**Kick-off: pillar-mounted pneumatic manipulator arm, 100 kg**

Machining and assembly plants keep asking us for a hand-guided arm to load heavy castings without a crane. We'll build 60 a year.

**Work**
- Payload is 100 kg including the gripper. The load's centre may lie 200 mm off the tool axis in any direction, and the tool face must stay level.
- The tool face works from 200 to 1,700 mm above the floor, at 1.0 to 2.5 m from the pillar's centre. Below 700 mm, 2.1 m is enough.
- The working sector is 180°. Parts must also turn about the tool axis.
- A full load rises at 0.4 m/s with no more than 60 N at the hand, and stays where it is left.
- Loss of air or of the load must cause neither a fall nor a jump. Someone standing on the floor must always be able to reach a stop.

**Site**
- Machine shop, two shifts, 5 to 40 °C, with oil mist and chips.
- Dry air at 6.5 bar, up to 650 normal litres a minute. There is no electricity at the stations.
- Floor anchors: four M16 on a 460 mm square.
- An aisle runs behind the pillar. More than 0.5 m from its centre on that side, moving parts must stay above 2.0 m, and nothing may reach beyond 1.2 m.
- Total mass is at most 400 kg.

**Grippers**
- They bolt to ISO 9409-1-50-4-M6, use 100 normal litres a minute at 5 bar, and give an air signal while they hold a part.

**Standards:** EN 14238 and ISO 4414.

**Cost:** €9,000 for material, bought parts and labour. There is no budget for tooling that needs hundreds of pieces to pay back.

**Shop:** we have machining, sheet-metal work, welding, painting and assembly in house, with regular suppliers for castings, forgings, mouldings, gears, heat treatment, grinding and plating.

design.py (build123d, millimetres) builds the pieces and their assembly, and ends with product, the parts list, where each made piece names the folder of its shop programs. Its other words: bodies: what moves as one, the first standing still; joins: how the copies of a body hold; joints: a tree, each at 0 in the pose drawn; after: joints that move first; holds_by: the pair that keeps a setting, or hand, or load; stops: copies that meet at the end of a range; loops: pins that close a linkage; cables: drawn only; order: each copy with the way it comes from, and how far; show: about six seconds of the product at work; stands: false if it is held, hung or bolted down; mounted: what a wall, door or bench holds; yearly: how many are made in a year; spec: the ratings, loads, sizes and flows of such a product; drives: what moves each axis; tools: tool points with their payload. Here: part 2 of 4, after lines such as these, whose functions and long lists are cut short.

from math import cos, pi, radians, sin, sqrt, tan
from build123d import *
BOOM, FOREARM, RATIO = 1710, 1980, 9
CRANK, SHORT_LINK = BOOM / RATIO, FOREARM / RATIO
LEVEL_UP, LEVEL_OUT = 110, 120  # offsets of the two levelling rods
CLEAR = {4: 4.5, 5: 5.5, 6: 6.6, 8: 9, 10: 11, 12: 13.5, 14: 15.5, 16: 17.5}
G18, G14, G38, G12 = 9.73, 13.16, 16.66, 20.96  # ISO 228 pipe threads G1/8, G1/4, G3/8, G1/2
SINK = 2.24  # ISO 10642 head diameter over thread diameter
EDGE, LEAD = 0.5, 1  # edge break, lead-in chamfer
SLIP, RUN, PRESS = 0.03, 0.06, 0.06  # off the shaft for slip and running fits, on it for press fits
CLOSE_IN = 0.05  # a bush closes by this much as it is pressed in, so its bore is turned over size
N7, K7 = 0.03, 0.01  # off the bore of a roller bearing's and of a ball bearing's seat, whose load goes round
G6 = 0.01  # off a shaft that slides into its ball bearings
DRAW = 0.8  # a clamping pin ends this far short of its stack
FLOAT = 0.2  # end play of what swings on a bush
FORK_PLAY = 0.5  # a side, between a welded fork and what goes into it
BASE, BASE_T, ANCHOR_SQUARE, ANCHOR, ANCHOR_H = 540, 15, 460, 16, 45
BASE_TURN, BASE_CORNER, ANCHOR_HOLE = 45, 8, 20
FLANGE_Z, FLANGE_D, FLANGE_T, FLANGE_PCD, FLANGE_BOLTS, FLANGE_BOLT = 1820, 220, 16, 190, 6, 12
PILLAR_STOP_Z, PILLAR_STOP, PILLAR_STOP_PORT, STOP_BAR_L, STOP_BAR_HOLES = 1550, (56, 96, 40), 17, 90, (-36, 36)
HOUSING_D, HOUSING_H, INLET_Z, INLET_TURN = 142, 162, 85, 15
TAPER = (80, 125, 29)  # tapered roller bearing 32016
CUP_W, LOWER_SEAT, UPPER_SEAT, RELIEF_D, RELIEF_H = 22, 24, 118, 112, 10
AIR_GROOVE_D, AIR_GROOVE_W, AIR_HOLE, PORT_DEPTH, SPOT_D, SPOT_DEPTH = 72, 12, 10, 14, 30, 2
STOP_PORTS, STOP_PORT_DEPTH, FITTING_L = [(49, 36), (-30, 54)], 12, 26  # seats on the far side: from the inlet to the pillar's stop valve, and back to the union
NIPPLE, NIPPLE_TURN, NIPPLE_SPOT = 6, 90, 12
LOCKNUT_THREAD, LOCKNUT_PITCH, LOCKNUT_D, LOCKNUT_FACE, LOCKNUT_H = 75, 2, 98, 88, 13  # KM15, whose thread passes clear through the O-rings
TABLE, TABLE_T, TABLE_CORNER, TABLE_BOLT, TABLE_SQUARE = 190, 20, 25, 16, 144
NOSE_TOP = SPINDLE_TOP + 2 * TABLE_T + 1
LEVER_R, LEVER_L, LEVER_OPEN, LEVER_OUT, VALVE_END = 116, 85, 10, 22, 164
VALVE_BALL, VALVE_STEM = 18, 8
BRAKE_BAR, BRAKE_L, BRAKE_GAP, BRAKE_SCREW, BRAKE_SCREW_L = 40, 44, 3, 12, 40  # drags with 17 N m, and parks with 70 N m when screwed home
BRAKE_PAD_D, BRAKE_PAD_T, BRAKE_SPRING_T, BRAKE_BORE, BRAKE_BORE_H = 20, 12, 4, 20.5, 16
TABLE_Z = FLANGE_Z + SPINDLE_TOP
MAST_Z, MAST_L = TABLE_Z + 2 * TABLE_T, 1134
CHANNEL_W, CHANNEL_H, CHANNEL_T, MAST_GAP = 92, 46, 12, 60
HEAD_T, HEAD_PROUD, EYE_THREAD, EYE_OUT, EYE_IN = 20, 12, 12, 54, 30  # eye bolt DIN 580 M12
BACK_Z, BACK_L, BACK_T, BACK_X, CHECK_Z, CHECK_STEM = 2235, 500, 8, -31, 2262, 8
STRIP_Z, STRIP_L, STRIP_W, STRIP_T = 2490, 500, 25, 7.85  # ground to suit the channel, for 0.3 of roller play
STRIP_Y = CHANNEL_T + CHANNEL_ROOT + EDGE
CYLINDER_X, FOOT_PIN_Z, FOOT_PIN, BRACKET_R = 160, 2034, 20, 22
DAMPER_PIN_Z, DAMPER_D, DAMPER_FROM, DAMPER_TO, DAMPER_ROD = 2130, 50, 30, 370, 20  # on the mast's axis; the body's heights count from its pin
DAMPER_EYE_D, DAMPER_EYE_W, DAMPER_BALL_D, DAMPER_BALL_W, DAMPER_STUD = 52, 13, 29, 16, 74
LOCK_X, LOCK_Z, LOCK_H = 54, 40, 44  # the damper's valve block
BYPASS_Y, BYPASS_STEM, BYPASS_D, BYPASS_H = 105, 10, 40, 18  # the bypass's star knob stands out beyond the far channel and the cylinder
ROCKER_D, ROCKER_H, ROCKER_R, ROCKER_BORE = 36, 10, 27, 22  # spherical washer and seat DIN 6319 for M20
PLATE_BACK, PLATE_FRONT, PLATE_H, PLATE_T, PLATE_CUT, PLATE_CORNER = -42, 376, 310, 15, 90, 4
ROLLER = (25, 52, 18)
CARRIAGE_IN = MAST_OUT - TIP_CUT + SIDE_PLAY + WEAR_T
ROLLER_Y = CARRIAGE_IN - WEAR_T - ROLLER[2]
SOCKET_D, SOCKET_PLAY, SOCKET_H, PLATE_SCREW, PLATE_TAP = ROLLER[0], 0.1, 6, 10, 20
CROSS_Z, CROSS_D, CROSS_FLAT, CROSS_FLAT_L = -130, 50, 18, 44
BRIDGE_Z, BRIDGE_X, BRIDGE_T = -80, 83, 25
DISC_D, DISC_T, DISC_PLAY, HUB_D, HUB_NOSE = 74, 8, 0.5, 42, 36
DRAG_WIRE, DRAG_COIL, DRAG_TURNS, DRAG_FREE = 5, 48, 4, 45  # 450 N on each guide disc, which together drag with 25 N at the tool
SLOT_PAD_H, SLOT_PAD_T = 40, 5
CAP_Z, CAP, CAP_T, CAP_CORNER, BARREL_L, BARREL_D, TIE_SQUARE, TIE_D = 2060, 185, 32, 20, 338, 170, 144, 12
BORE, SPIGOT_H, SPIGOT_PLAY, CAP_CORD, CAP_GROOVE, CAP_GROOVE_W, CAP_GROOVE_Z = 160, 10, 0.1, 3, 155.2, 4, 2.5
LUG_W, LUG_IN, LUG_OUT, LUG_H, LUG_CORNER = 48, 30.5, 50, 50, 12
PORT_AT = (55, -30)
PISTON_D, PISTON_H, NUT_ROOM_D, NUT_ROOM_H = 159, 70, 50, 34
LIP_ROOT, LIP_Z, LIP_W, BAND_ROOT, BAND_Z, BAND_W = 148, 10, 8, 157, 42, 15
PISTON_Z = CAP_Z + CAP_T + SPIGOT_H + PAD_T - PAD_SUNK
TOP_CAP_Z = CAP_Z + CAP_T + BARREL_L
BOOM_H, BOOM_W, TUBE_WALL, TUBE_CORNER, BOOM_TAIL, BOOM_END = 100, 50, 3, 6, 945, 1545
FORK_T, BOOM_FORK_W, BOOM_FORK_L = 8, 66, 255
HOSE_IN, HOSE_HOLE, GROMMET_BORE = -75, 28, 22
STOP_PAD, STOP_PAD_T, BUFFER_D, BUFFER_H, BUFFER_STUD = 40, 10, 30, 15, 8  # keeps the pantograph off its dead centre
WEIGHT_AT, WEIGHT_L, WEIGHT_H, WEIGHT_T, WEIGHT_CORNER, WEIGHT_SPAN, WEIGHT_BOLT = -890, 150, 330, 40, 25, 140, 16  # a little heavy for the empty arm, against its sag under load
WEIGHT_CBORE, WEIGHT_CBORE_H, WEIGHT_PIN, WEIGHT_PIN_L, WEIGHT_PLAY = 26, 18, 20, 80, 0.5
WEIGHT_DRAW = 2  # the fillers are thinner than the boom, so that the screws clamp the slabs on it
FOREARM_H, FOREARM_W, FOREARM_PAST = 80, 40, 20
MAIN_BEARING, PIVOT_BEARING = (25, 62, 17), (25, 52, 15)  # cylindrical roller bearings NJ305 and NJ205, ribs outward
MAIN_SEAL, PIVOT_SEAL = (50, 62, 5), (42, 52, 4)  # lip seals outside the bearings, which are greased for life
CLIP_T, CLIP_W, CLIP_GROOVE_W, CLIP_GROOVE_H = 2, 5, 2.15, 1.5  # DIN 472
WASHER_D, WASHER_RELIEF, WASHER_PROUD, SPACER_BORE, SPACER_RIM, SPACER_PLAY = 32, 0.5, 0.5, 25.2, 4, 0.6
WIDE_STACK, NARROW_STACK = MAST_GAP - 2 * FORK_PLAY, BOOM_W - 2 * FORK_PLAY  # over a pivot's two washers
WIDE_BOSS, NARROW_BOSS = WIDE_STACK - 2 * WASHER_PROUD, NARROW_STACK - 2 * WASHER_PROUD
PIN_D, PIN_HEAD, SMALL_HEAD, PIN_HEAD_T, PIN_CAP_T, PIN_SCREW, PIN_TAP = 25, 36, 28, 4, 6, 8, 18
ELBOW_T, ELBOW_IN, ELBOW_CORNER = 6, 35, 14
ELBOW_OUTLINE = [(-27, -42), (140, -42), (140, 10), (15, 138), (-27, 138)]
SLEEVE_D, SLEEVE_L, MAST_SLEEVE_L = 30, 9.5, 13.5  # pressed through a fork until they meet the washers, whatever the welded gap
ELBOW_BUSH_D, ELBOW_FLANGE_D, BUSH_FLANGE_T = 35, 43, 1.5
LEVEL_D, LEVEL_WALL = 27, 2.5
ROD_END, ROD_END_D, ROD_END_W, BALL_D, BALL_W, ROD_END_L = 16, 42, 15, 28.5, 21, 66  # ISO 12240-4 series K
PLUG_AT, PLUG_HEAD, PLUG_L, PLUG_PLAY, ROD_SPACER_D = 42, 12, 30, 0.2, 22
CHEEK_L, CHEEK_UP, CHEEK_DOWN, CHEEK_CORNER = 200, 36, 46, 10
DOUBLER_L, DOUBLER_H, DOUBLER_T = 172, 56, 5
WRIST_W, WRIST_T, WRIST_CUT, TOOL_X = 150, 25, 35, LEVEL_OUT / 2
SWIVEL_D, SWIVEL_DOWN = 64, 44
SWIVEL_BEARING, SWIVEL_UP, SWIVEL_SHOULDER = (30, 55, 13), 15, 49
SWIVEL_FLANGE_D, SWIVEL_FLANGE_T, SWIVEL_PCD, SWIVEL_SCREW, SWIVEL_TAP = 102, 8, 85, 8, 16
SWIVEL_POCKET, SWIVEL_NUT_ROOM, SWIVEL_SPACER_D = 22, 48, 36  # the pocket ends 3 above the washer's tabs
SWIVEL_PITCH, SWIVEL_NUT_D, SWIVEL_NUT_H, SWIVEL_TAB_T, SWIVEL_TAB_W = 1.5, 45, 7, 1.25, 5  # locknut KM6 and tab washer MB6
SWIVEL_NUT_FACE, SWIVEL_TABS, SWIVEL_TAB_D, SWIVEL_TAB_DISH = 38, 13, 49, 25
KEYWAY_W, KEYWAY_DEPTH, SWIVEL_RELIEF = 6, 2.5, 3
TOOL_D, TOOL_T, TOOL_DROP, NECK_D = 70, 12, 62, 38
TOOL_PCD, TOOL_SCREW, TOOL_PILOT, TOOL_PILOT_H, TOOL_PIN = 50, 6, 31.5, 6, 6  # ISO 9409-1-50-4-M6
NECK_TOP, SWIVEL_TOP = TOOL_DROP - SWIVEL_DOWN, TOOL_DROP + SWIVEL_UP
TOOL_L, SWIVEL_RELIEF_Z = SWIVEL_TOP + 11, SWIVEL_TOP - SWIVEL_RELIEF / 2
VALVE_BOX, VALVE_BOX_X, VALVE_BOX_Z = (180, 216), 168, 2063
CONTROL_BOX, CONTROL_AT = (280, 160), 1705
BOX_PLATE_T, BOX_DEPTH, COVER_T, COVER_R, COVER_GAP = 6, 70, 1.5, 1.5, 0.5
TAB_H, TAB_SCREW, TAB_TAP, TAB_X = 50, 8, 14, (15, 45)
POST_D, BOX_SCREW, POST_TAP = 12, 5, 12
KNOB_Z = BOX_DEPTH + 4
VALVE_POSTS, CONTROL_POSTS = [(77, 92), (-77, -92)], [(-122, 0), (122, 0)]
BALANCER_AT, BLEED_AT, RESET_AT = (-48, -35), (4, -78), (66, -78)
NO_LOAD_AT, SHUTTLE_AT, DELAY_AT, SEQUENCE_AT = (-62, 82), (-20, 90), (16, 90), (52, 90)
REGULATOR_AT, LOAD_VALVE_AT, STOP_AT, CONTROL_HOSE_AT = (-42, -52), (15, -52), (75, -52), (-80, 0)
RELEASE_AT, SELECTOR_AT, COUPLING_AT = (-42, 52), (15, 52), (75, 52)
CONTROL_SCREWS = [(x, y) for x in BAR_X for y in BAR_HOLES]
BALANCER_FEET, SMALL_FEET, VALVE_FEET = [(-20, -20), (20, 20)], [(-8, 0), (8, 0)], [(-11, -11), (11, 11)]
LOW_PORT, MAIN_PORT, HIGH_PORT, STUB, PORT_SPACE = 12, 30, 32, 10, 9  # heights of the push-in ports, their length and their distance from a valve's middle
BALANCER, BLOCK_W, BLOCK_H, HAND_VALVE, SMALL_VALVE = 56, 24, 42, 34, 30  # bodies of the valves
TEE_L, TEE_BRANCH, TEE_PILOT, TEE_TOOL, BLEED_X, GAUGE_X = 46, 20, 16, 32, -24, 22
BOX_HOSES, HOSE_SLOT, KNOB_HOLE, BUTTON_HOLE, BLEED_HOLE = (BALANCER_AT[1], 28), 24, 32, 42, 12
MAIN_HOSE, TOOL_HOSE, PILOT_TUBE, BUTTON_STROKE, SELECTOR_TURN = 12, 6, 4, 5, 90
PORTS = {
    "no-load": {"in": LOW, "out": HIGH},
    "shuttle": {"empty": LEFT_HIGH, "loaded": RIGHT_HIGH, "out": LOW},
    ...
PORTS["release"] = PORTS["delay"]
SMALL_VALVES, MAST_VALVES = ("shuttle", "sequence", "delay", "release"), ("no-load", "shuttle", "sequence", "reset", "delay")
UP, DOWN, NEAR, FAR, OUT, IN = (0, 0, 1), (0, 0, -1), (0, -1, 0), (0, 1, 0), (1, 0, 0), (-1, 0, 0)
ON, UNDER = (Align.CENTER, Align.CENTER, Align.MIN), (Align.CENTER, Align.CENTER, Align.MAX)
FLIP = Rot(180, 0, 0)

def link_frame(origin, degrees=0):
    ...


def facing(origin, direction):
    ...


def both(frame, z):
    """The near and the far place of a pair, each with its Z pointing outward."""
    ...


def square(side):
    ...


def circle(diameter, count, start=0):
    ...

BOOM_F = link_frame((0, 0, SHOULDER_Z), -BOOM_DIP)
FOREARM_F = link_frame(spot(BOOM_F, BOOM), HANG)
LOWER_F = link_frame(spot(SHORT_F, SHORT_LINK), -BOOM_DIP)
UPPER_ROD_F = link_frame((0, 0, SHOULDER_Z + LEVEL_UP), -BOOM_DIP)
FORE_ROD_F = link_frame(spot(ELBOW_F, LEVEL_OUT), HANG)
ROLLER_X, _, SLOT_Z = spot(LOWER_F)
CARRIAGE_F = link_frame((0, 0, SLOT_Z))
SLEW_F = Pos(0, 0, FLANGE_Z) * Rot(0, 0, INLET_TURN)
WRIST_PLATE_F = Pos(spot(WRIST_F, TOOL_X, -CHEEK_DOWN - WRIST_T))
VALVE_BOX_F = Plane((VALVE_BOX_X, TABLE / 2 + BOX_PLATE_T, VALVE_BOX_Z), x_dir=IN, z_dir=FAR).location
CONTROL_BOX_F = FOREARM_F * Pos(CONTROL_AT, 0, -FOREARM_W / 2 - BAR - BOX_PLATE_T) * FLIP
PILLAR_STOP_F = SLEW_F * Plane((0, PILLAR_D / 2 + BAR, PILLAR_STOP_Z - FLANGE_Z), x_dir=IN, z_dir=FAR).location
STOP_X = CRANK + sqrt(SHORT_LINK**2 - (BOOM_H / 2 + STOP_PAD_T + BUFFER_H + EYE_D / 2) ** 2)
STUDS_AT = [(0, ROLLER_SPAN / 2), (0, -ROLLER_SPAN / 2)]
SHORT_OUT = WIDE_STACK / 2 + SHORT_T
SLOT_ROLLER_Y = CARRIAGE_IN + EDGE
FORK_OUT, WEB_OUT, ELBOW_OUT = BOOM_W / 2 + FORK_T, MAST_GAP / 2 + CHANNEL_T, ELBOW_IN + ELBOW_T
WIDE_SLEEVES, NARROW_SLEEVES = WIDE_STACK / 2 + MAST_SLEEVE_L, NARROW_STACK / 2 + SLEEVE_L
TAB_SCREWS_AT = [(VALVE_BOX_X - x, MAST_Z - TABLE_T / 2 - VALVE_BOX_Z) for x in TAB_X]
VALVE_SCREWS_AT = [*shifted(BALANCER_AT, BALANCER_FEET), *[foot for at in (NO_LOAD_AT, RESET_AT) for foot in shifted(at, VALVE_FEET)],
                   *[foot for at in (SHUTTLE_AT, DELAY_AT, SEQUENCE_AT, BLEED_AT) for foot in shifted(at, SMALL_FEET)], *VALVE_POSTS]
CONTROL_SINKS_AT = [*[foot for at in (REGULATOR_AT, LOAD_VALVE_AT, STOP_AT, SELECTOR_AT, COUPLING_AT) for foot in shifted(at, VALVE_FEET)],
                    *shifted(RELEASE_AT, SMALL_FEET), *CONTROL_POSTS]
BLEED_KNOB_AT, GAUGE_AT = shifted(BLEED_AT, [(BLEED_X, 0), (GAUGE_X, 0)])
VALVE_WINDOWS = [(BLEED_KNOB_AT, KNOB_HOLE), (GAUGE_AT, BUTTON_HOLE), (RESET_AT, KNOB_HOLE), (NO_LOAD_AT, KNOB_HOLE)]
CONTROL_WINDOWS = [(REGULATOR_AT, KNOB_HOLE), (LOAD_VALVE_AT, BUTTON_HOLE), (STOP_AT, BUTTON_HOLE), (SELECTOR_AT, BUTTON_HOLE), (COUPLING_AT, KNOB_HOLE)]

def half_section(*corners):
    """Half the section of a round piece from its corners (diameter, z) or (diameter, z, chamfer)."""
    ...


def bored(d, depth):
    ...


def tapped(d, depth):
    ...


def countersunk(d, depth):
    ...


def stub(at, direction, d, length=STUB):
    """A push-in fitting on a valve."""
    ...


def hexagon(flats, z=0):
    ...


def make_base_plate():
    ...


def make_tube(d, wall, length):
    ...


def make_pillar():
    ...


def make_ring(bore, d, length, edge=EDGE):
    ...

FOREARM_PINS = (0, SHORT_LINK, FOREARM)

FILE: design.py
def make_weight_slab():
    """The two slabs are alike: each takes the head of one screw and the thread of the other."""
    with BuildPart() as slab:
        with BuildSketch():
            RectangleRounded(WEIGHT_L, WEIGHT_H, WEIGHT_CORNER)
        extrude(amount=WEIGHT_T)
        with Locations((0, WEIGHT_SPAN / 2, WEIGHT_T)):
            CounterBoreHole(CLEAR[WEIGHT_BOLT] / 2, WEIGHT_CBORE / 2, WEIGHT_CBORE_H)
        with Locations((0, -WEIGHT_SPAN / 2, WEIGHT_T)):
            bored(WEIGHT_BOLT, WEIGHT_T)
        with Locations(FLIP):
            bored(WEIGHT_PIN + WEIGHT_PLAY, (WEIGHT_PIN_L - BOOM_W) / 2 + FLOAT)
    return slab.part


FILLER_Y = BOOM_H / 2 + LEAD


def make_weight_filler():
    with BuildPart() as filler:
        with BuildSketch() as outline:
            with Locations((0, FILLER_Y)):
                Rectangle(WEIGHT_L, WEIGHT_H / 2 - FILLER_Y, align=(Align.CENTER, Align.MIN))
            fillet(outline.vertices().group_by(Axis.Y)[-1], WEIGHT_CORNER)
            fillet(outline.vertices().group_by(Axis.Y)[0], PLATE_CORNER)
            with Locations((0, WEIGHT_SPAN / 2)):
                Circle(CLEAR[WEIGHT_BOLT] / 2, mode=Mode.SUBTRACT)
        extrude(amount=BOOM_W - WEIGHT_DRAW)
    return filler.part


# ---- Pins, caps, spacers and bushes
PINS = {"shoulder": (PIN_D, 2 * WIDE_SLEEVES - DRAW), "crank": (PIN_D, 2 * SHORT_OUT - DRAW), "elbow": (PIN_D, 2 * (ELBOW_OUT + FLOAT) - DRAW),
        "fork": (PIN_D, 2 * NARROW_SLEEVES - DRAW), "foot": (FOOT_PIN, 2 * (LUG_OUT + FLOAT)), "damper": (FOOT_PIN, 2 * (WEB_OUT + FORK_PLAY)),
        "mast rod": (ROD_END, 2 * WEB_OUT - DRAW), "elbow rod": (ROD_END, 2 * ELBOW_OUT - DRAW), "wrist rod": (ROD_END, 2 * NARROW_SLEEVES - DRAW)}


def make_pin(kind):
    """A headed pin; Z = 0 is the underside of its head."""
    size, length = PINS[kind]
    head, d = PIN_HEAD if size == PIN_D else SMALL_HEAD, size - SLIP
    with BuildPart() as pin:
        revolve(half_section((0, -PIN_HEAD_T), (head, -PIN_HEAD_T, LEAD), (head, 0), (d, 0), (d, length, LEAD), (0, length)))
        with Locations((0, 0, length)):
            tapped(PIN_SCREW, PIN_TAP)
    return pin.part


def make_cap(d):
    with BuildPart() as cap:
        revolve(half_section((0, 0), (d, 0), (d, PIN_CAP_T, LEAD), (0, PIN_CAP_T)))
        with Locations((0, 0, PIN_CAP_T)):
            countersunk(PIN_SCREW, PIN_CAP_T)
    return cap.part


def make_pin_cap():
    return make_cap(PIN_HEAD)


def make_small_cap():
    return make_cap(SMALL_HEAD)


def make_sealing_washer(seal):
    """Its hub bears on the inner ring. The seal's lip runs on its rim and holds it in place while the link goes into its fork."""
    d, top = seal[0], seal[2] + WASHER_PROUD
    with BuildPart() as washer:
        revolve(half_section((SPACER_BORE, 0, 0.3), (WASHER_D, 0), (WASHER_D, WASHER_RELIEF), (d, WASHER_RELIEF, EDGE), (d, top, LEAD), (SPACER_BORE, top, 0.3)))
    return washer.part


def make_bearing_washer():
    return make_sealing_washer(PIVOT_SEAL)


def make_main_washer():
    return make_sealing_washer(MAIN_SEAL)


STACKS = {"boom": (WIDE_BOSS, MAIN_BEARING, MAIN_SEAL), "eye": (WIDE_BOSS, PIVOT_BEARING, PIVOT_SEAL), "forearm": (NARROW_BOSS, PIVOT_BEARING, PIVOT_SEAL)}
SPACERS = {kind: boss - 2 * (bearing[2] + seal[2]) for kind, (boss, bearing, seal) in STACKS.items()}
ROD_SPACERS = {"mast": (MAST_GAP - BALL_W) / 2, "elbow": ELBOW_IN - BALL_W / 2}


def make_bearing_spacer(kind):
    """Its rim lies between the circlips, and keeps it on the axis until the pin is in."""
    length, rim = SPACERS[kind], STACKS[kind][1][1] - SPACER_PLAY
    low, high = (length - SPACER_RIM) / 2, (length + SPACER_RIM) / 2
    with BuildPart() as spacer:
        revolve(half_section((SPACER_BORE, 0, EDGE), (WASHER_D, 0, EDGE), (WASHER_D, low), (rim, low, EDGE), (rim, high, EDGE), (WASHER_D, high), (WASHER_D, length, EDGE),
                             (SPACER_BORE, length, EDGE)))
    return spacer.part


def make_rod_spacer(kind):
    return make_ring(ROD_END + 0.2, ROD_SPACER_D, ROD_SPACERS[kind])


def make_wrist_rod_spacer():
    """Pressed through its cheek, like a pin sleeve, until it meets the rod end's ball, whatever the welded gap"""
    return make_ring(ROD_END + CLOSE_IN, ROD_SPACER_D + PRESS, NARROW_SLEEVES - BALL_W / 2)


def make_damper_spacer():
    return make_ring(FOOT_PIN + 0.2, SMALL_HEAD, (MAST_GAP - DAMPER_BALL_W) / 2 - FORK_PLAY)


def make_pin_sleeve(length=SLEEVE_L):
    """Carries the pin's clamping force through the fork, which is not drawn together."""
    return make_ring(PIN_D + CLOSE_IN, SLEEVE_D + PRESS, length)


def make_mast_sleeve():
    """A longer pin sleeve, for the mast's thicker webs."""
    return make_pin_sleeve(MAST_SLEEVE_L)


def make_elbow_sleeve():
    """A longer pin sleeve, on which the elbow plate swings."""
    return make_pin_sleeve(ELBOW_OUT + FLOAT - NARROW_STACK / 2)


def make_elbow_bush():
    bore, d = SLEEVE_D + PRESS + SLIP + CLOSE_IN, ELBOW_BUSH_D + PRESS
    with BuildPart() as bush:
        revolve(half_section((bore, -BUSH_FLANGE_T, 0.3), (ELBOW_FLANGE_D, -BUSH_FLANGE_T), (ELBOW_FLANGE_D, 0), (d, 0), (d, ELBOW_T, EDGE), (bore, ELBOW_T, 0.3)))
    return bush.part


# ---- Levelling linkage and wrist
ELBOW_PINS = [(0, LEVEL_UP), (LEVEL_OUT, 0)]


def make_elbow_plate():
    with BuildPart() as plate:
        with BuildSketch() as outline:
            Polygon(*ELBOW_OUTLINE, align=None)
            fillet(outline.vertices(), ELBOW_CORNER)
            Circle(ELBOW_BUSH_D / 2, mode=Mode.SUBTRACT)
            with Locations(*ELBOW_PINS):
                Circle(ROD_END / 2, mode=Mode.SUBTRACT)
        extrude(amount=ELBOW_T)
    return plate.part


ROD_TUBE_AT = PLUG_AT + PLUG_HEAD


def make_upper_rod():
    return make_tube(LEVEL_D, LEVEL_WALL, BOOM - 2 * ROD_TUBE_AT)


def make_fore_rod():
    return make_tube(LEVEL_D, LEVEL_WALL, FOREARM - 2 * ROD_TUBE_AT)


def make_rod_plug():
    d = LEVEL_D - 2 * LEVEL_WALL - PLUG_PLAY
    with BuildPart() as plug:
        revolve(half_section((ROD_END, 0), (LEVEL_D, 0, LEAD), (LEVEL_D, PLUG_HEAD), (d, PLUG_HEAD), (d, PLUG_L, EDGE), (ROD_END, PLUG_L)))
    return plug.part


def make_wrist_cheek():
    with BuildPart() as cheek:
        with BuildSketch() as outline:
            with Locations((TOOL_X, -CHEEK_DOWN)):
                Rectangle(CHEEK_L, CHEEK_UP + CHEEK_DOWN, align=(Align.CENTER, Align.MIN))
            fillet(outline.vertices().group_by(Axis.Y)[-1], CHEEK_CORNER)
            Circle(SLEEVE_D / 2, mode=Mode.SUBTRACT)
            with Locations((LEVEL_OUT, 0)):
                Circle(ROD_SPACER_D / 2, mode=Mode.SUBTRACT)
        extrude(amount=FORK_T)
    return cheek.part


def make_wrist_doubler():
    """Stiffens a cheek, and shields the heads of the two pins, which lie in its holes."""
    with BuildPart() as doubler:
        with BuildSketch():
            with Locations((TOOL_X, 0)):
                RectangleRounded(DOUBLER_L, DOUBLER_H, PLATE_CORNER)
            Circle(PIN_HEAD / 2 + LEAD, mode=Mode.SUBTRACT)
            with Locations((LEVEL_OUT, 0)):
                Circle(SMALL_HEAD / 2 + LEAD, mode=Mode.SUBTRACT)
        extrude(amount=DOUBLER_T)
    return doubler.part


SWIVEL_SCREWS_AT = circle(SWIVEL_PCD, 4, 45)
SWIVEL_SEATS = (SWIVEL_BEARING[2] - SWIVEL_DOWN, SWIVEL_UP - SWIVEL_BEARING[2])  # the two bearings' inner faces


def make_wrist_plate():
    with BuildPart() as plate:
        with BuildSketch() as outline:
            Rectangle(CHEEK_L, WRIST_W)
            chamfer(outline.vertices(), WRIST_CUT)
        extrude(amount=WRIST_T)
        with Locations(FLIP):
            CounterBoreHole(SWIVEL_NUT_ROOM / 2, (SWIVEL_D + SOCKET_PLAY) / 2, SWIVEL_POCKET)
        with Locations(*[facing(at, DOWN) for at in SWIVEL_SCREWS_AT]):
            tapped(SWIVEL_SCREW, SWIVEL_TAP)
    return plate.part


def make_swivel_housing():
    """Z = 0 bears on the wrist plate. The upper bearing carries the load's weight, and the lower one stands clear of its shoulder."""
    seat, low, high = SWIVEL_BEARING[1] - K7, SWIVEL_SEATS[0] + FLOAT, SWIVEL_SEATS[1]
    with BuildPart() as housing:
        revolve(half_section((seat, -SWIVEL_DOWN, EDGE), (SWIVEL_D, -SWIVEL_DOWN, LEAD), (SWIVEL_D, -SWIVEL_FLANGE_T), (SWIVEL_FLANGE_D, -SWIVEL_FLANGE_T, EDGE),
                             (SWIVEL_FLANGE_D, 0, EDGE), (SWIVEL_D, 0), (SWIVEL_D, SWIVEL_UP, LEAD), (seat, SWIVEL_UP, EDGE), (seat, high), (SWIVEL_SHOULDER, high),
                             (SWIVEL_SHOULDER, low), (seat, low)))
        with Locations(*SWIVEL_SCREWS_AT):
            bored(CLEAR[SWIVEL_SCREW], SWIVEL_FLANGE_T)
    return housing.part


def make_swivel_spacer():
    return make_ring(SWIVEL_BEARING[0] + 0.2, SWIVEL_SPACER_D, SWIVEL_SEATS[1] - SWIVEL_SEATS[0])


def make_tool_spigot():
    """Hangs on a locknut M30 x 1.5, whose tab washer lies in the keyway."""
    d = SWIVEL_BEARING[0]
    with BuildPart() as spigot:
        revolve(half_section((0, TOOL_PILOT_H), (TOOL_PILOT, TOOL_PILOT_H), (TOOL_PILOT, 0, EDGE), (TOOL_D, 0, LEAD), (TOOL_D, TOOL_T, LEAD), (NECK_D, TOOL_T, LEAD),
                             (NECK_D, NECK_TOP), (d - G6, NECK_TOP), (d - G6, TOOL_L, 1.2), (0, TOOL_L)))
        with BuildSketch(Plane.XZ):
            with Locations((d / 2, SWIVEL_RELIEF_Z)):
                Rectangle(1.5 * SWIVEL_PITCH, SWIVEL_RELIEF, align=(Align.CENTER, Align.MIN))
        revolve(mode=Mode.SUBTRACT)
        with BuildSketch(Plane.YZ.offset(d / 2 - KEYWAY_DEPTH)):
            with Locations((0, TOOL_L)):
                SlotCenterToCenter(2 * (TOOL_L - SWIVEL_RELIEF_Z), KEYWAY_W, rotation=90)
        extrude(amount=KEYWAY_DEPTH, mode=Mode.SUBTRACT)
        with Locations(*[facing(at, DOWN) for at in circle(TOOL_PCD, 4, 45)]):
            bored(TOOL_SCREW, TOOL_T)
        with Locations(facing((TOOL_PCD / 2, 0), DOWN)):
            bored(TOOL_PIN, TOOL_T)
    return spigot.part


# ---- Boxes
def make_valve_plate():
    """Z = 0 is the face that carries the valves."""
    with BuildPart() as plate:
        with BuildSketch() as outline:
            Rectangle(*VALVE_BOX)
            with Locations((0, TAB_SCREWS_AT[0][1])):
                Rectangle(VALVE_BOX_X, TAB_H, align=(Align.MIN, Align.CENTER))
            fillet(outline.vertices(), COVER_T + COVER_R)
            with Locations(BALANCER_AT):
                Circle(GROMMET_BORE / 2, mode=Mode.SUBTRACT)
            with Locations(BLEED_KNOB_AT, RESET_AT):
                Circle(BLEED_HOLE / 2, mode=Mode.SUBTRACT)
            with Locations(*TAB_SCREWS_AT):
                Circle(CLEAR[TAB_SCREW] / 2, mode=Mode.SUBTRACT)
        extrude(amount=-BOX_PLATE_T)
        with Locations(*[facing((x, y, -BOX_PLATE_T), DOWN) for x, y in VALVE_SCREWS_AT]):
            countersunk(BOX_SCREW, BOX_PLATE_T)
    return plate.part


def make_control_plate():
    with BuildPart() as plate:
        with BuildSketch():
            RectangleRounded(*CONTROL_BOX, COVER_T + COVER_R)
            with Locations(CONTROL_HOSE_AT):
                Circle(HOSE_HOLE / 2, mode=Mode.SUBTRACT)
            with Locations(*CONTROL_SCREWS):
                Circle(CLEAR[BOX_SCREW] / 2, mode=Mode.SUBTRACT)
        extrude(amount=-BOX_PLATE_T)
        with Locations(*[facing((x, y, -BOX_PLATE_T), DOWN) for x, y in CONTROL_SINKS_AT]):
            countersunk(BOX_SCREW, BOX_PLATE_T)
    return plate.part


def make_cover(size, posts, windows, hoses=()):
    """A tray with four folded sides and open corners; its rim stands just clear of Z = 0."""
    top, bend = BOX_DEPTH + COVER_T, COVER_R + COVER_T
    with BuildPart() as cover:
        for plane, across, along in ((Plane.XZ, *size), (Plane.YZ, *size[::-1])):
            with BuildSketch(plane) as section:
                with Locations((0, COVER_GAP)):
                    Rectangle(across, top - COVER_GAP, align=(Align.CENTER, Align.MIN))
                    Rectangle(across - 2 * COVER_T, BOX_DEPTH - COVER_GAP, align=(Align.CENTER, Align.MIN), mode=Mode.SUBTRACT)
                fillet(section.vertices().filter_by_position(Axis.Y, top - 0.1, top + 0.1), bend)
                fillet(section.vertices().filter_by_position(Axis.Y, BOX_DEPTH - 0.1, BOX_DEPTH + 0.1), COVER_R)
            extrude(amount=along / 2 - bend, both=True)
        with Locations(*[(x, y, top) for x, y in posts]):
            bored(CLEAR[BOX_SCREW], COVER_T)
        for (x, y), d in windows:
            with Locations((x, y, top)):
                bored(d, COVER_T)
        for y in hoses:
            with Locations(facing((size[0] / 2, y, MAIN_PORT), OUT)):
                bored(HOSE_HOLE, COVER_T)
            with Locations((size[0] / 2, y, MAIN_PORT)):  # open to the rim, so that the cover lifts off its hoses
                Box(2 * bend, HOSE_SLOT, MAIN_PORT, align=UNDER, mode=Mode.SUBTRACT)
    return cover.part


def make_valve_cover():
    return make_cover(VALVE_BOX, VALVE_POSTS, VALVE_WINDOWS, BOX_HOSES)


def make_control_cover():
    return make_cover(CONTROL_BOX, CONTROL_POSTS, CONTROL_WINDOWS)


def make_cover_post():
    with BuildPart() as post:
        revolve(half_section((0, 0), (POST_D, 0, EDGE), (POST_D, BOX_DEPTH, EDGE), (0, BOX_DEPTH)))
        with Locations(FLIP, (0, 0, BOX_DEPTH)):
            tapped(BOX_SCREW, POST_TAP)
    return post.part


# ---- Bought parts: screws, bearings and seals have their standards' sizes; valves, fittings, buffers and the damper are outlines of typical units
FLATS = {12: 18, 16: 24, 20: 30}
KEY = {5: 3, 8: 5, 10: 6, 16: 14}


def make_cap_screw(d, length):
    head = {5: 8.5, 8: 13, 10: 16, 16: 24}[d]
    with BuildPart() as screw:
        revolve(half_section((0, -length), (d, -length, 0.6), (d, 0), (head, 0), (head, d, 0.1 * d), (0, d)))
        extrude(hexagon({5: 4, 8: 6, 10: 8, 16: 14}[d], d), -0.55 * d, mode=Mode.SUBTRACT)
    return screw.part


def make_countersunk_screw(d, length):
    with BuildPart() as screw:
        revolve(half_section((0, -length), (d, -length, 0.1 * d), (d, -0.62 * d), (SINK * d, 0), (0, 0)))
        extrude(hexagon(KEY[d]), -0.44 * d, mode=Mode.SUBTRACT)
    return screw.part


def make_button_screw(d, length):
    with BuildPart() as screw:
        revolve(half_section((0, -length), (d, -length, 0.6), (d, 0), (1.9 * d, 0), (1.9 * d, 0.08 * d), (1.6 * d, 0.3 * d), (0.8 * d, 0.55 * d), (0, 0.55 * d)))
        extrude(hexagon(KEY[d], 0.55 * d), -0.4 * d, mode=Mode.SUBTRACT)
    return screw.part


def make_bolt(d, length):
    with BuildPart() as bolt:
        revolve(half_section((0, -length), (d, -length, 0.6), (d, 0), (0, 0)))
        extrude(hexagon(FLATS[d]), {12: 7.5, 16: 10}[d])
    return bolt.part


def make_nut(d, height, collar=0):
    with BuildPart() as nut:
        extrude(hexagon(FLATS[d]), height)
        if collar:
            with Locations((0, 0, height)):
                Cone(0.47 * FLATS[d], 0.4 * FLATS[d], collar, align=ON)
        Hole(d / 2)
    return nut.part


def make_stud(d, length):
    with BuildPart() as stud:
        revolve(half_section((0, -length), (d, -length, 0.6), (d, 0), (0, 0)))
    return stud.part


def make_dowel(d, length):
    with BuildPart() as dowel:
        revolve(half_section((0, 0), (d, 0, 0.1 * d), (d, length, 0.1 * d), (0, length)))
    return dowel.part


def make_o_ring(bore, cord):
    with BuildPart() as ring:
        Torus((bore + cord) / 2, cord / 2)
    return ring.part


def make_plain_ring(bore, d, length):
    with BuildPart() as ring:
        revolve(half_section((bore, 0), (d, 0), (d, length), (bore, length)))
    return ring.part


def make_inner_ring(bearing):
    bore, d, width = bearing
    return make_plain_ring(bore, bore + 0.32 * (d - bore), width)


def make_outer_ring(bearing):
    bore, d, width = bearing
    return make_ring(bore + 0.32 * (d - bore) + 0.1, d, width, 0.3)


def make_circlip(bearing):
    """Z = 0 bears on the outer ring."""
    d = bearing[1] + 2 * CLIP_GROOVE_H
    with BuildPart() as clip:
        revolve(half_section((d - 2 * CLIP_W, -CLIP_T), (d, -CLIP_T), (d, 0), (d - 2 * CLIP_W, 0)), revolution_arc=335)
    return clip.part


def make_taper_cup():
    with BuildPart() as cup:
        revolve(half_section((104.2, 0), (TAPER[1], 0, LEAD), (TAPER[1], CUP_W), (117.2, CUP_W)))
    return cup.part


def make_taper_cone():
    with BuildPart() as cone:
        revolve(half_section((TAPER[0], 0, EDGE), (104, 0), (117, CUP_W), (102, TAPER[2]), (TAPER[0], TAPER[2], LEAD)))
    return cone.part


def make_locknut():
    with BuildPart() as nut:
        revolve(half_section((LOCKNUT_THREAD, 0), (LOCKNUT_FACE, 0), (LOCKNUT_D, 3), (LOCKNUT_D, LOCKNUT_H), (LOCKNUT_THREAD, LOCKNUT_H)))
        with PolarLocations(LOCKNUT_D / 2, 4):
            Box(7, 8, LOCKNUT_H, align=ON, mode=Mode.SUBTRACT)
    return nut.part


def make_swivel_nut():
    d = SWIVEL_BEARING[0]
    with BuildPart() as nut:
        revolve(half_section((d, 0), (SWIVEL_NUT_FACE, 0), (SWIVEL_NUT_D, 2), (SWIVEL_NUT_D, SWIVEL_NUT_H), (d, SWIVEL_NUT_H)))
        with PolarLocations(SWIVEL_NUT_D / 2, 4):
            Box(4, SWIVEL_TAB_W + FLOAT, SWIVEL_NUT_H, align=ON, mode=Mode.SUBTRACT)
    return nut.part


def make_tab_washer():
    """Its inner tab lies in the keyway; its outer tabs are dished toward the nut, and one is bent into it."""
    d, slot, rise = SWIVEL_BEARING[0], SWIVEL_NUT_D / 2 - 2, (SWIVEL_TAB_D - SWIVEL_NUT_FACE) / 2 * tan(radians(SWIVEL_TAB_DISH))
    with BuildPart() as washer:
        revolve(half_section((d, 0), (SWIVEL_NUT_FACE, 0), (SWIVEL_TAB_D, rise), (SWIVEL_TAB_D, rise + SWIVEL_TAB_T), (SWIVEL_NUT_FACE, SWIVEL_TAB_T), (d, SWIVEL_TAB_T)))
        with BuildSketch():
            Circle(SWIVEL_NUT_FACE / 2 - FLOAT)
            with PolarLocations(SWIVEL_NUT_D / 2, SWIVEL_TABS - 1, 360 / SWIVEL_TABS, 360 - 360 / SWIVEL_TABS):
                Rectangle(SWIVEL_TAB_D - SWIVEL_NUT_FACE, SWIVEL_TAB_W)
            Rectangle(slot + FLOAT + SWIVEL_TAB_T, SWIVEL_TAB_W, align=(Align.MIN, Align.CENTER))
        extrude(amount=SWIVEL_NUT_H, both=True, mode=Mode.INTERSECT)
        with Locations((d / 2 - KEYWAY_DEPTH + FLOAT, 0, 0)):
            Box(KEYWAY_DEPTH, SWIVEL_TAB_W, SWIVEL_TAB_T, align=(Align.MIN, Align.CENTER, Align.MIN))
        with Locations((slot + FLOAT, 0, SWIVEL_TAB_T + EDGE)):
            Box(SWIVEL_TAB_T, SWIVEL_TAB_W, SWIVEL_NUT_H - 2, align=(Align.MIN, Align.CENTER, Align.MIN))
    return washer.part


def make_rocker_washer():
    """The convex half of a spherical washer pair; Z = 0 is its flat face."""
    with BuildPart() as washer:
        with Locations((0, 0, -CROSS_FLAT)):
            Sphere(ROCKER_R)
        Cylinder(ROCKER_D / 2, ROCKER_H, align=ON, mode=Mode.INTERSECT)
        Hole(ROCKER_BORE / 2)
    return washer.part


def make_rocker_seat():
    with BuildPart() as seat:
        revolve(half_section((ROCKER_BORE, 3), (ROCKER_D, 3), (ROCKER_D, ROCKER_H), (ROCKER_BORE, ROCKER_H)))
        with Locations((0, 0, -CROSS_FLAT)):
            Sphere(ROCKER_R, mode=Mode.SUBTRACT)
    return seat.part


DRAG_L = CARRIAGE_IN - DISC_T - SHORT_OUT


def make_drag_spring():
    """As fitted, with its ends ground; the end turns are drawn open"""
    with BuildPart() as spring:
        with BuildLine():
            coil = Helix(DRAG_L / DRAG_TURNS, DRAG_L, DRAG_COIL / 2)
        with BuildSketch(Plane(coil @ 0, z_dir=coil % 0)):
            Circle(DRAG_WIRE / 2)
        sweep(path=coil, is_frenet=True)
        Box(2 * DRAG_COIL, 2 * DRAG_COIL, DRAG_L, align=ON, mode=Mode.INTERSECT)
    return spring.part


def make_brake_pad():
    with BuildPart() as pad:
        revolve(half_section((0, 0), (BRAKE_PAD_D, 0, LEAD), (BRAKE_PAD_D, BRAKE_PAD_T, EDGE), (0, BRAKE_PAD_T)))
    return pad.part


def make_brake_screw():
    """Z = 0 is its tip."""
    with BuildPart() as screw:
        revolve(half_section((0, 0), (BRAKE_SCREW, 0), (BRAKE_SCREW, BRAKE_SCREW_L), (22, BRAKE_SCREW_L), (22, BRAKE_SCREW_L + 12), (50, BRAKE_SCREW_L + 16),
                             (50, BRAKE_SCREW_L + 30, 3), (0, BRAKE_SCREW_L + 30)))
        with PolarLocations(28, 7):
            Cylinder(7, BRAKE_SCREW_L + 30, align=ON, mode=Mode.SUBTRACT)
    return screw.part


def make_lip_seal(bore, d, height):
    with BuildPart() as seal:
        revolve(half_section((bore + 3, 0), (d, 0), (d, height), (bore + 3, height), (bore - 0.4, height / 2)))
    return seal.part

def make_piston_seal():
    with BuildPart() as seal:
        revolve(half_section((LIP_ROOT, 0.5), (LIP_ROOT + 3, 0.5), ((LIP_ROOT + BORE) / 2, 3.5), (BORE - 2, 0.5), (BORE + 1.4, 0.5), (PISTON_D, LIP_W - 0.5), (LIP_ROOT, LIP_W - 0.5)))
    return seal.part


def make_guide_band():
    with BuildPart() as band:
        revolve(half_section((BAND_ROOT, 0.1), (BORE - SPIGOT_PLAY, 0.1), (BORE - SPIGOT_PLAY, BAND_W - 0.1), (BAND_ROOT, BAND_W - 0.1)), revolution_arc=357)
    return band.part


def make_grommet(wall):
    with BuildPart() as grommet:
        revolve(half_section((GROMMET_BORE, 2), (HOSE_HOLE + 5, 2), (HOSE_HOLE + 5, 0), (HOSE_HOLE, 0), (HOSE_HOLE, -wall), (HOSE_HOLE + 3, -wall),
                             (HOSE_HOLE, -wall - 2), (GROMMET_BORE, -wall - 2)))
    return grommet.part


def make_grease_nipple():
    with BuildPart() as nipple:
        revolve(half_section((0, -5.5), (NIPPLE, -5.5), (NIPPLE, 3), (4.5, 4), (4.5, 7), (6.5, 8.5), (4, 11), (0, 11)))
        extrude(hexagon(7), 3)
    return nipple.part


def make_eye_bolt():
    with BuildPart() as eye:
        revolve(half_section((0, -20), (EYE_THREAD, -20), (EYE_THREAD, 0), (EYE_IN, 0), (EYE_IN, 4), (20, 10), (0, 10)))
        with Locations((0, 0, EYE_OUT / 2 + 0.5)):
            Torus((EYE_OUT + EYE_IN) / 4, (EYE_OUT - EYE_IN) / 4, rotation=(90, 0, 0))
    return eye.part


def make_buffer():
    with BuildPart() as buffer:
        revolve(half_section((0, -BUFFER_STUD), (BUFFER_STUD, -BUFFER_STUD), (BUFFER_STUD, 0), (BUFFER_D, 0), (BUFFER_D, BUFFER_H, LEAD), (0, BUFFER_H)))
    return buffer.part


def make_slot_pad():
    with BuildPart() as pad:
        Box(SLOT_PAD_T, SLOT_PAD_H, PLATE_T, align=ON)
    return pad.part


def make_edge_guard():
    """Sits over the end of a tube's wall, which runs along X."""
    with BuildPart() as guard:
        with BuildSketch():
            with Locations((3, 0)):
                RectangleRounded(10, TUBE_WALL + 3, 1)
            Rectangle(10, TUBE_WALL, align=(Align.MIN, Align.CENTER), mode=Mode.SUBTRACT)
        extrude(amount=FOREARM_W / 2 - TUBE_CORNER - 1, both=True)
    return guard.part


def make_roller_inner_ring():
    bore, _, width = ROLLER
    return make_plain_ring(bore, bore + 5, width)


def make_roller():
    """The outer ring with its needles; it floats between the two faces that clamp its inner ring."""
    bore, d, width = ROLLER
    with BuildPart() as roller:
        revolve(half_section((bore + 5.1, 0.1), (d, 0.1, LEAD), (d, width - 0.1, LEAD), (bore + 5.1, width - 0.1)))
    return roller.part


def make_rod_end_housing():
    with BuildPart() as housing:
        Cylinder(ROD_END_D / 2, ROD_END_W)
        with Locations(facing((ROD_END_D / 2 - 2, 0, 0), OUT)):
            Cylinder(ROD_END / 2, ROD_END_L - ROD_END_D / 2 + 2, align=ON)
        Sphere(BALL_D / 2 + 0.05, rotation=(0, 0, 90), mode=Mode.SUBTRACT)
    return housing.part


def make_joint_ball(d, width, bore):
    with BuildPart() as ball:
        Sphere(d / 2)
        Cylinder(d, width, mode=Mode.INTERSECT)
        Hole(bore / 2)
    return ball.part


def make_damper_body():
    """Its origin lies in its eye. The valve block has the port for the pilot air and the stem and knob of the hand bypass."""
    with BuildPart() as body:
        revolve(half_section((0, DAMPER_FROM), (DAMPER_D, DAMPER_FROM, 2), (DAMPER_D, DAMPER_TO, 2), (DAMPER_ROD + 0.1, DAMPER_TO), (DAMPER_ROD + 0.1, DAMPER_FROM + 20),
                             (0, DAMPER_FROM + 20)))
        Cylinder(DAMPER_EYE_D / 2, DAMPER_EYE_W, rotation=(90, 0, 0))
        Box(DAMPER_EYE_D - 20, DAMPER_EYE_W, DAMPER_FROM, align=ON)
        Sphere(DAMPER_BALL_D / 2 + 0.05, rotation=(90, 0, 0), mode=Mode.SUBTRACT)
        with Locations((LOCK_X + 8, 0, LOCK_Z)):
            Box(LOCK_X + 8 - DAMPER_ROD, BLOCK_W, LOCK_H, align=(Align.MAX, Align.CENTER, Align.MIN))
        stub((LOCK_X, 0, LOCK_Z), DOWN, 9)
        bypass = LOCK_Z + LOCK_H - PORT_SPACE
        stub((LOCK_X, 0, bypass), FAR, BYPASS_STEM, BYPASS_Y)
        with BuildSketch(Plane((LOCK_X, BYPASS_Y, bypass), z_dir=FAR)):
            Circle(BYPASS_D / 2)
            with PolarLocations(BYPASS_D / 2 + 2, 6):
                Circle(6, mode=Mode.SUBTRACT)
        extrude(amount=BYPASS_H)
    return body.part


def make_damper_rod():
    """Z = 0 is the collar under the bridge's spherical washer."""
    length = SLOT_Z + BRIDGE_Z - BRIDGE_T / 2 - ROCKER_H - DAMPER_PIN_Z - DAMPER_FROM - 30
    with BuildPart() as rod:
        revolve(half_section((0, -length), (DAMPER_ROD, -length), (DAMPER_ROD, -8), (ROCKER_D, -8), (ROCKER_D, 0), (DAMPER_ROD, 0), (DAMPER_ROD, DAMPER_STUD, 1), (0, DAMPER_STUD)))
    return rod.part


SEAT_R = HOUSING_D / 2 - SPOT_DEPTH


def make_ball_valve():
    """Z = 0 bears on the housing; the stem points along -Y. The vent hole through which it empties the machine is not drawn"""
    ball, end = LEVER_R - SEAT_R, VALVE_END - SEAT_R
    with BuildPart() as valve:
        revolve(half_section((0, -11), (G12, -11), (G12, 0), (22, 0), (22, ball - 16), (28, ball - 12), (28, ball + 12), (22, ball + 16), (22, end - 28), (0, end - 28)))
        extrude(hexagon(24), 10)
        Hole(AIR_HOLE / 2)
        stub((0, -8, ball), NEAR, 16, 14)
        with Locations(facing((0, -LEVER_OUT, ball), NEAR)):
            bored(VALVE_STEM + 0.1, LEVER_OUT)
        with Locations(facing((0, 0, ball), NEAR)):
            Sphere(VALVE_BALL / 2 + 0.05, mode=Mode.SUBTRACT)
        with Locations((0, 0, end - 28)):
            bored(G38, 10)
    return valve.part


def make_valve_lever():
    """Hangs along X from its stem on Z."""
    with BuildPart() as lever:
        with BuildSketch():
            with Locations((LEVER_L / 2 - 3, 0)):
                SlotCenterToCenter(LEVER_L - 6, 14)
        extrude(amount=4)
        Cylinder(VALVE_STEM / 2, LEVER_OUT, align=UNDER)
        with Locations((0, 0, -LEVER_OUT)):
            Sphere(VALVE_BALL / 2, rotation=(0, 0, 90))
            Cylinder(AIR_HOLE / 2, VALVE_BALL + 2, rotation=(0, 90, 0), mode=Mode.SUBTRACT)
    return lever.part


def make_hose_coupling():
    with BuildPart() as coupling:
        revolve(half_section((AIR_HOLE, -9), (G38, -9), (G38, 0), (24, 0), (24, 14), (16, 28), (AIR_HOLE, 28)))
    return coupling.part


def make_straight_fitting():
    with BuildPart() as fitting:
        revolve(half_section((0, -9), (G38, -9), (G38, 0), (18, 0), (18, FITTING_L), (0, FITTING_L)))
        extrude(hexagon(19), 10)
        Hole(4.5)
    return fitting.part


def make_elbow_fitting():
    with BuildPart() as elbow:
        Cylinder(G38 / 2, 9, align=UNDER)
        extrude(hexagon(19), 7)
        Cylinder(9.5, 30, align=ON)
        stub((0, 0, 19), IN, 18, 30)
        with Locations((0, 0, 23)):
            bored(9, 32)
        with Locations(facing((-30, 0, 19), IN)):
            bored(7, 30)
    return elbow.part


def make_non_return_valve():
    """Screwed to the mast by its stem on Z; both ports point along -Y, and the pilot tap on its inlet side along X."""
    with BuildPart() as valve:
        Cylinder(CHECK_STEM / 2, BACK_T, align=UNDER)
        revolve(half_section((0, 0), (14, 0), (14, 34), (22, 38), (22, 80, 3), (0, 80)))
        for z in (44, 68):
            stub((0, 0, z), NEAR, 18, 38)
        stub((0, 0, 68), OUT, 9, 21)
    return valve.part


def make_blocking_valve():
    """Screwed into the cylinder's port; its push-in ports point along -Y: the tap on the cylinder's side, the main port and the pilot."""
    with BuildPart() as valve:
        Cylinder(G38 / 2, 10, align=UNDER)
        extrude(hexagon(22), 8)
        Cylinder(10.5, 52, align=ON)
        stub((0, 0, CAP_Z - VALVE_BOX_Z - BALANCER_AT[1]), NEAR, 18, 22)
        for z in (14, 47):
            stub((0, 0, z), NEAR, 8, 18)
        with Locations((0, 0, 36)):
            bored(9, 46)
        with Locations(facing((0, -22, CAP_Z - VALVE_BOX_Z - BALANCER_AT[1]), NEAR)):
            bored(7, 22)
    return valve.part


def make_silencer():
    with BuildPart() as silencer:
        Cylinder(G14 / 2, 8, align=UNDER)
        extrude(hexagon(16), 5)
        with Locations((0, 0, 5)):
            Cone(7, 5, 9, align=ON)
        with Locations((0, 0, 14)):
            bored(5, 22)
    return silencer.part


def valve_feet(feet):
    with Locations(*[facing(at, DOWN) for at in feet]):
        bored(BOX_SCREW, 10)


def make_balancing_valve():
    """Its inlet is tapped. The outlet passes through the plate; the pilot points along Y, the exhaust along -Y."""
    side = BALANCER / 2
    with BuildPart() as valve:
        Box(BALANCER, BALANCER, 48, align=ON)
        revolve(half_section((0, 48), (54, 48), (54, 62), (30, 66), (0, 66)))
        with Locations(facing((side, 0, MAIN_PORT), OUT)):
            bored(G38, PORT_DEPTH)
        stub((0, 0, 0), DOWN, 20, BOX_PLATE_T + STUB)
        stub((0, side, LOW_PORT), FAR, 9)
        stub((0, -side, MAIN_PORT), NEAR, 18, 30)
        valve_feet(BALANCER_FEET)
    return valve.part


def make_distributor():
    """Screwed into the balancing valve; its branches for the no-load regulator and the gripper point along Y."""
    with BuildPart() as tee:
        Cylinder(G38 / 2, 9, align=UNDER)
        extrude(hexagon(22), 8)
        Cylinder(10, TEE_L, align=ON)
        stub((0, 0, TEE_PILOT), FAR, 9, TEE_BRANCH)
        stub((0, 0, TEE_TOOL), FAR, 11, TEE_BRANCH)
    return tee.part


def valve_block(name):
    """A valve's body with its tapped feet, and its push-in ports along -Y."""
    small = name in SMALL_VALVES
    width, depth = (SMALL_VALVE, BLOCK_W) if small else (HAND_VALVE, HAND_VALVE)
    with BuildPart() as block:
        Box(width, depth, BLOCK_H, align=ON)
        for use, (x, z) in PORTS[name].items():
            stub((x, -depth / 2, z), NEAR, (TOOL_HOSE if use == "air" else PILOT_TUBE) + 5)
        valve_feet(SMALL_FEET if small else VALVE_FEET)
    return block.part


def make_set_valve(name):
    """The sequence valve or a delay valve, with its setting screw under the cover."""
    with BuildPart() as valve:
        add(valve_block(name))
        stub((0, 0, BLOCK_H), UP, 16, 20)
    return valve.part


def make_regulator(name):
    """Its locking knob stands out of the cover."""
    with BuildPart() as regulator:
        add(valve_block(name))
        revolve(half_section((0, BLOCK_H), (30, BLOCK_H), (30, KNOB_Z), (28, KNOB_Z), (28, KNOB_Z + 20, 2), (0, KNOB_Z + 20)))
        with Locations((0, 0, KNOB_Z + 2)):
            with PolarLocations(15, 10):
                Cylinder(2.5, 20, align=ON, mode=Mode.SUBTRACT)
    return regulator.part


def make_load_valve():
    """The gauge on its top shows the pressure that is set, before it is applied."""
    with BuildPart() as valve:
        add(valve_block("load"))
        with Locations((0, 0, BLOCK_H)):
            bored(G18, 10)
    return valve.part


def make_bleed_valve():
    """Its port passes through the plate, under its knob."""
    with BuildPart() as valve:
        Box(76, BLOCK_W, MAIN_PORT, align=ON)
        stub((BLEED_X, 0, 0), DOWN, 9, BOX_PLATE_T + STUB)
        stub((BLEED_X, 0, MAIN_PORT), UP, 14, BOX_DEPTH - MAIN_PORT)
        stub((BLEED_X, 0, BOX_DEPTH), UP, 28, 16)
        with Locations((GAUGE_X, 0, MAIN_PORT)):
            bored(G18, 10)
        valve_feet(SMALL_FEET)
    return valve.part


def make_gauge():
    with BuildPart() as gauge:
        revolve(half_section((0, -7), (G18, -7), (G18, 0), (12, 0), (12, 18), (40, 18, 2), (40, 43, 1), (36, 43), (36, 42), (0, 42)))
        extrude(hexagon(14), 10)
    return gauge.part


def make_gripper_coupling():
    """Its socket has a slot for the plug's key."""
    with BuildPart() as coupling:
        add(valve_block("coupling"))
        stub((0, 0, BLOCK_H), UP, 30, KNOB_Z + STUB - BLOCK_H)
        with Locations((0, 0, KNOB_Z + STUB)):
            with GridLocations(11, 11, 2, 2):
                bored(TOOL_HOSE, STUB)
            with Locations((15, 0)):
                Box(6, 4, STUB, align=UNDER, mode=Mode.SUBTRACT)
    return coupling.part


def make_hand_valve(name):
    """The body of the selector, of the stop valve and of the reset valve, whose second outlet passes through the plate."""
    with BuildPart() as valve:
        add(valve_block(name))
        stub((0, 0, BLOCK_H), UP, 30, KNOB_Z - BLOCK_H)
        with Locations((0, 0, KNOB_Z)):
            bored(12.1, 30)
        if name == "reset":
            stub((0, 0, 0), DOWN, 9, BOX_PLATE_T + STUB)
    return valve.part


def make_pillar_stop_valve():
    """Its two ports point up along Y, and its silencer down."""
    _, height, depth = PILLAR_STOP
    with BuildPart() as valve:
        Box(*PILLAR_STOP, align=ON)
        stub((0, 0, depth), UP, 30)
        for side in (1, -1):
            stub((side * PILLAR_STOP_PORT, height / 2, depth / 2), FAR, 18, FITTING_L)
        stub((0, -height / 2, depth / 2), NEAR, 18, 30)
        with Locations((0, 0, depth + STUB)):
            bored(12.1, 30)
        with Locations(*[(0, y, depth) for y in STOP_BAR_HOLES]):
            bored(CLEAR[BOX_SCREW], depth)
    return valve.part


def make_reset_button():
    with BuildPart() as button:
        revolve(half_section((0, -20), (12, -20), (12, BUTTON_STROKE), (22, BUTTON_STROKE), (22, 9, 1), (0, 9)))
    return button.part


def make_selector_knob():
    with BuildPart() as knob:
        revolve(half_section((0, -25), (12, -25), (12, 0), (32, 0), (32, 6, 1), (0, 6)))
        with BuildSketch():
            SlotOverall(36, 9)
        extrude(amount=20)
    return knob.part


def make_stop_button():
    with BuildPart() as button:
        revolve(half_section((0, -20), (12, -20), (12, BUTTON_STROKE), (40, BUTTON_STROKE), (40, 13), (28, 19), (0, 20)))
    return button.part


# ---- Places
MAST_F, CYLINDER_F = Pos(0, 0, MAST_Z), Pos(CYLINDER_X, 0, 0)
CHANNELS = [MAST_F * Rot(0, 0, turn) * Pos(0, MAST_GAP / 2, 0) for turn in (180, 0)]
STRIPS = [channel * Plane((side * (CHANNEL_W / 2 - CHANNEL_T), STRIP_Y, STRIP_Z - MAST_Z + (side < 0) * STRIP_L), x_dir=(0, 0, side), z_dir=(-side, 0, 0)).location
          for channel in CHANNELS for side in (1, -1)]
ANCHORS = [Rot(0, 0, BASE_TURN) * Pos(x, y, BASE_T) for x, y in square(ANCHOR_SQUARE)]
FLANGE_HOLES = [SLEW_F * Pos(at) for at in circle(FLANGE_PCD, FLANGE_BOLTS)]
TABLE_HOLES = [Pos(x, y, TABLE_Z) for x, y in square(TABLE_SQUARE)]
TIE_HOLES = [CYLINDER_F * Pos(x, y, CAP_Z) * FLIP for x, y in square(TIE_SQUARE)]
TAPERS = [SLEW_F * Pos(0, 0, UPPER_SEAT), SLEW_F * Pos(0, 0, LOWER_SEAT) * FLIP]
INLET_F = SLEW_F * Plane((SEAT_R, 0, INLET_Z), x_dir=DOWN, z_dir=OUT).location
LEVER_F = SLEW_F * link_frame((LEVER_R, -LEVER_OUT, INLET_Z), LEVER_OPEN - 90)
OUTLET_F = Pos(0, 0, FLANGE_Z + NOSE_TOP)
NON_RETURN_F = Plane((BACK_X - BACK_T, 0, CHECK_Z), x_dir=NEAR, z_dir=IN).location
CHECK_F = CYLINDER_F * Pos(*PORT_AT, CAP_Z) * FLIP
PISTON_F = CYLINDER_F * Pos(0, 0, PISTON_Z)
CAPS = [CYLINDER_F * Pos(0, 0, CAP_Z + CAP_T) * FLIP, CYLINDER_F * Pos(0, 0, TOP_CAP_Z)]
BRIDGE_F = Pos(0, 0, SLOT_Z + BRIDGE_Z - BRIDGE_T / 2)
WEIGHT_F = BOOM_F * Pos(WEIGHT_AT, 0, 0)
STOP_F = BOOM_F * Plane((STOP_X, -BOOM_H / 2, 0), x_dir=OUT, z_dir=NEAR).location
MAIN_PIVOTS = [BOOM_F, BOOM_F * Pos(CRANK, 0, 0)]
FOREARM_PIVOTS = [FOREARM_F * Pos(x, 0, 0) for x in FOREARM_PINS]
MAIN_BEARINGS = [place for pivot in MAIN_PIVOTS for place in both(pivot, SPACERS["boom"] / 2)]
PIVOT_BEARINGS = [*both(LOWER_F, SPACERS["eye"] / 2), *[place for pivot in FOREARM_PIVOTS for place in both(pivot, SPACERS["forearm"] / 2)]]
MAIN_SEALS = [place * Pos(0, 0, MAIN_BEARING[2]) for place in MAIN_BEARINGS]
PIVOT_SEALS = [place * Pos(0, 0, PIVOT_BEARING[2]) for place in PIVOT_BEARINGS]
MAST_SLEEVES = both(MAIN_PIVOTS[0], WIDE_STACK / 2)
SLEEVES = [place for pivot in FOREARM_PIVOTS[1:] for place in both(pivot, NARROW_STACK / 2)]
ROD_ENDS = [place for rod, length in ((UPPER_ROD_F, BOOM), (FORE_ROD_F, FOREARM)) for place in (rod, rod * Pos(length, 0, 0) * Rot(0, 0, 180))]
FOOT_F = link_frame((CYLINDER_X, 0, FOOT_PIN_Z))
DAMPER_F = link_frame((0, 0, DAMPER_PIN_Z))
CROSS_F = CYLINDER_F * Pos(0, 0, SLOT_Z + CROSS_Z)
ROCKERS = [*both(CROSS_F * FLIP, CROSS_FLAT), *both(BRIDGE_F * Pos(0, 0, BRIDGE_T / 2) * FLIP, BRIDGE_T / 2)]  # under and over the cross pin, then the bridge
BRAKE_F = facing((0, HOUSING_D / 2, TABLE_Z - BRAKE_BAR / 2), FAR)
SWIVEL_BEARINGS = [WRIST_PLATE_F * Pos(0, 0, z) for z in (SWIVEL_SEATS[1], -SWIVEL_DOWN)]
ALONG_X = Rot(0, 90, 0)
STOP_FITTINGS = [SLEW_F * facing((x, y, INLET_Z), FAR) for x, y in STOP_PORTS]
PILLAR_BUTTON_F = PILLAR_STOP_F * Pos(0, 0, PILLAR_STOP[2] + STUB)
# Each valve turns its ports toward the middle of its box
VALVES = {name: box * Pos(at) * Rot(0, 0, 180 * (at[1] < 0)) for box, valves in (
    (VALVE_BOX_F, {"no-load": NO_LOAD_AT, "shuttle": SHUTTLE_AT, "delay": DELAY_AT, "sequence": SEQUENCE_AT, "reset": RESET_AT}),
    (CONTROL_BOX_F, {"regulator": REGULATOR_AT, "load": LOAD_VALVE_AT, "stop": STOP_AT, "release": RELEASE_AT, "selector": SELECTOR_AT, "coupling": COUPLING_AT}))
    for name, at in valves.items()}
KNOBS = {name: VALVES[name] * Pos(0, 0, KNOB_Z) for name in ("reset", "stop", "selector")}


def on_carriage(points, y):
    """Places on the near side of the carriage, then on the far side."""
    return [both(CARRIAGE_F * Pos(at), y)[side] for side in (0, 1) for at in points]


def head_of(pivot, half):
    return pivot * Pos(0, 0, half) * FLIP


def end_of(pivot, half):
    return pivot * FLIP * Pos(0, 0, half)


ROLLERS, SLOT_ROLLERS, ROLLER_CAPS = on_carriage(STUDS_AT, ROLLER_Y), both(LOWER_F, SLOT_ROLLER_Y), both(LOWER_F, SLOT_ROLLER_Y + ROLLER[2])
PIN_CAPS = [end_of(MAIN_PIVOTS[0], WIDE_SLEEVES), end_of(MAIN_PIVOTS[1], SHORT_OUT), end_of(FOREARM_PIVOTS[0], ELBOW_OUT + FLOAT),
            *[end_of(pivot, NARROW_SLEEVES) for pivot in FOREARM_PIVOTS[1:]]]
SMALL_CAPS = [end_of(ROD_ENDS[0], WEB_OUT), end_of(ROD_ENDS[1], ELBOW_OUT), end_of(ROD_ENDS[2], ELBOW_OUT), end_of(ROD_ENDS[3], NARROW_SLEEVES),
              end_of(FOOT_F, LUG_OUT + FLOAT), end_of(DAMPER_F, WEB_OUT + FORK_PLAY)]
POSTS = [*[VALVE_BOX_F * Pos(at) for at in VALVE_POSTS], *[CONTROL_BOX_F * Pos(at) for at in CONTROL_POSTS]]
SUNK_SCREWS = [box * Pos(x, y, -BOX_PLATE_T) * FLIP for box, points in ((VALVE_BOX_F, VALVE_SCREWS_AT), (CONTROL_BOX_F, CONTROL_SINKS_AT)) for x, y in points]


def placed(piece, places):
    return [place * piece for place in places]


if __name__ == "__main__":
    assembly = Compound(children=[
        Rot(0, 0, BASE_TURN) * make_base_plate(),  # Base plate-1
        Pos(0, 0, BASE_T) * make_pillar(),  # Pillar-1
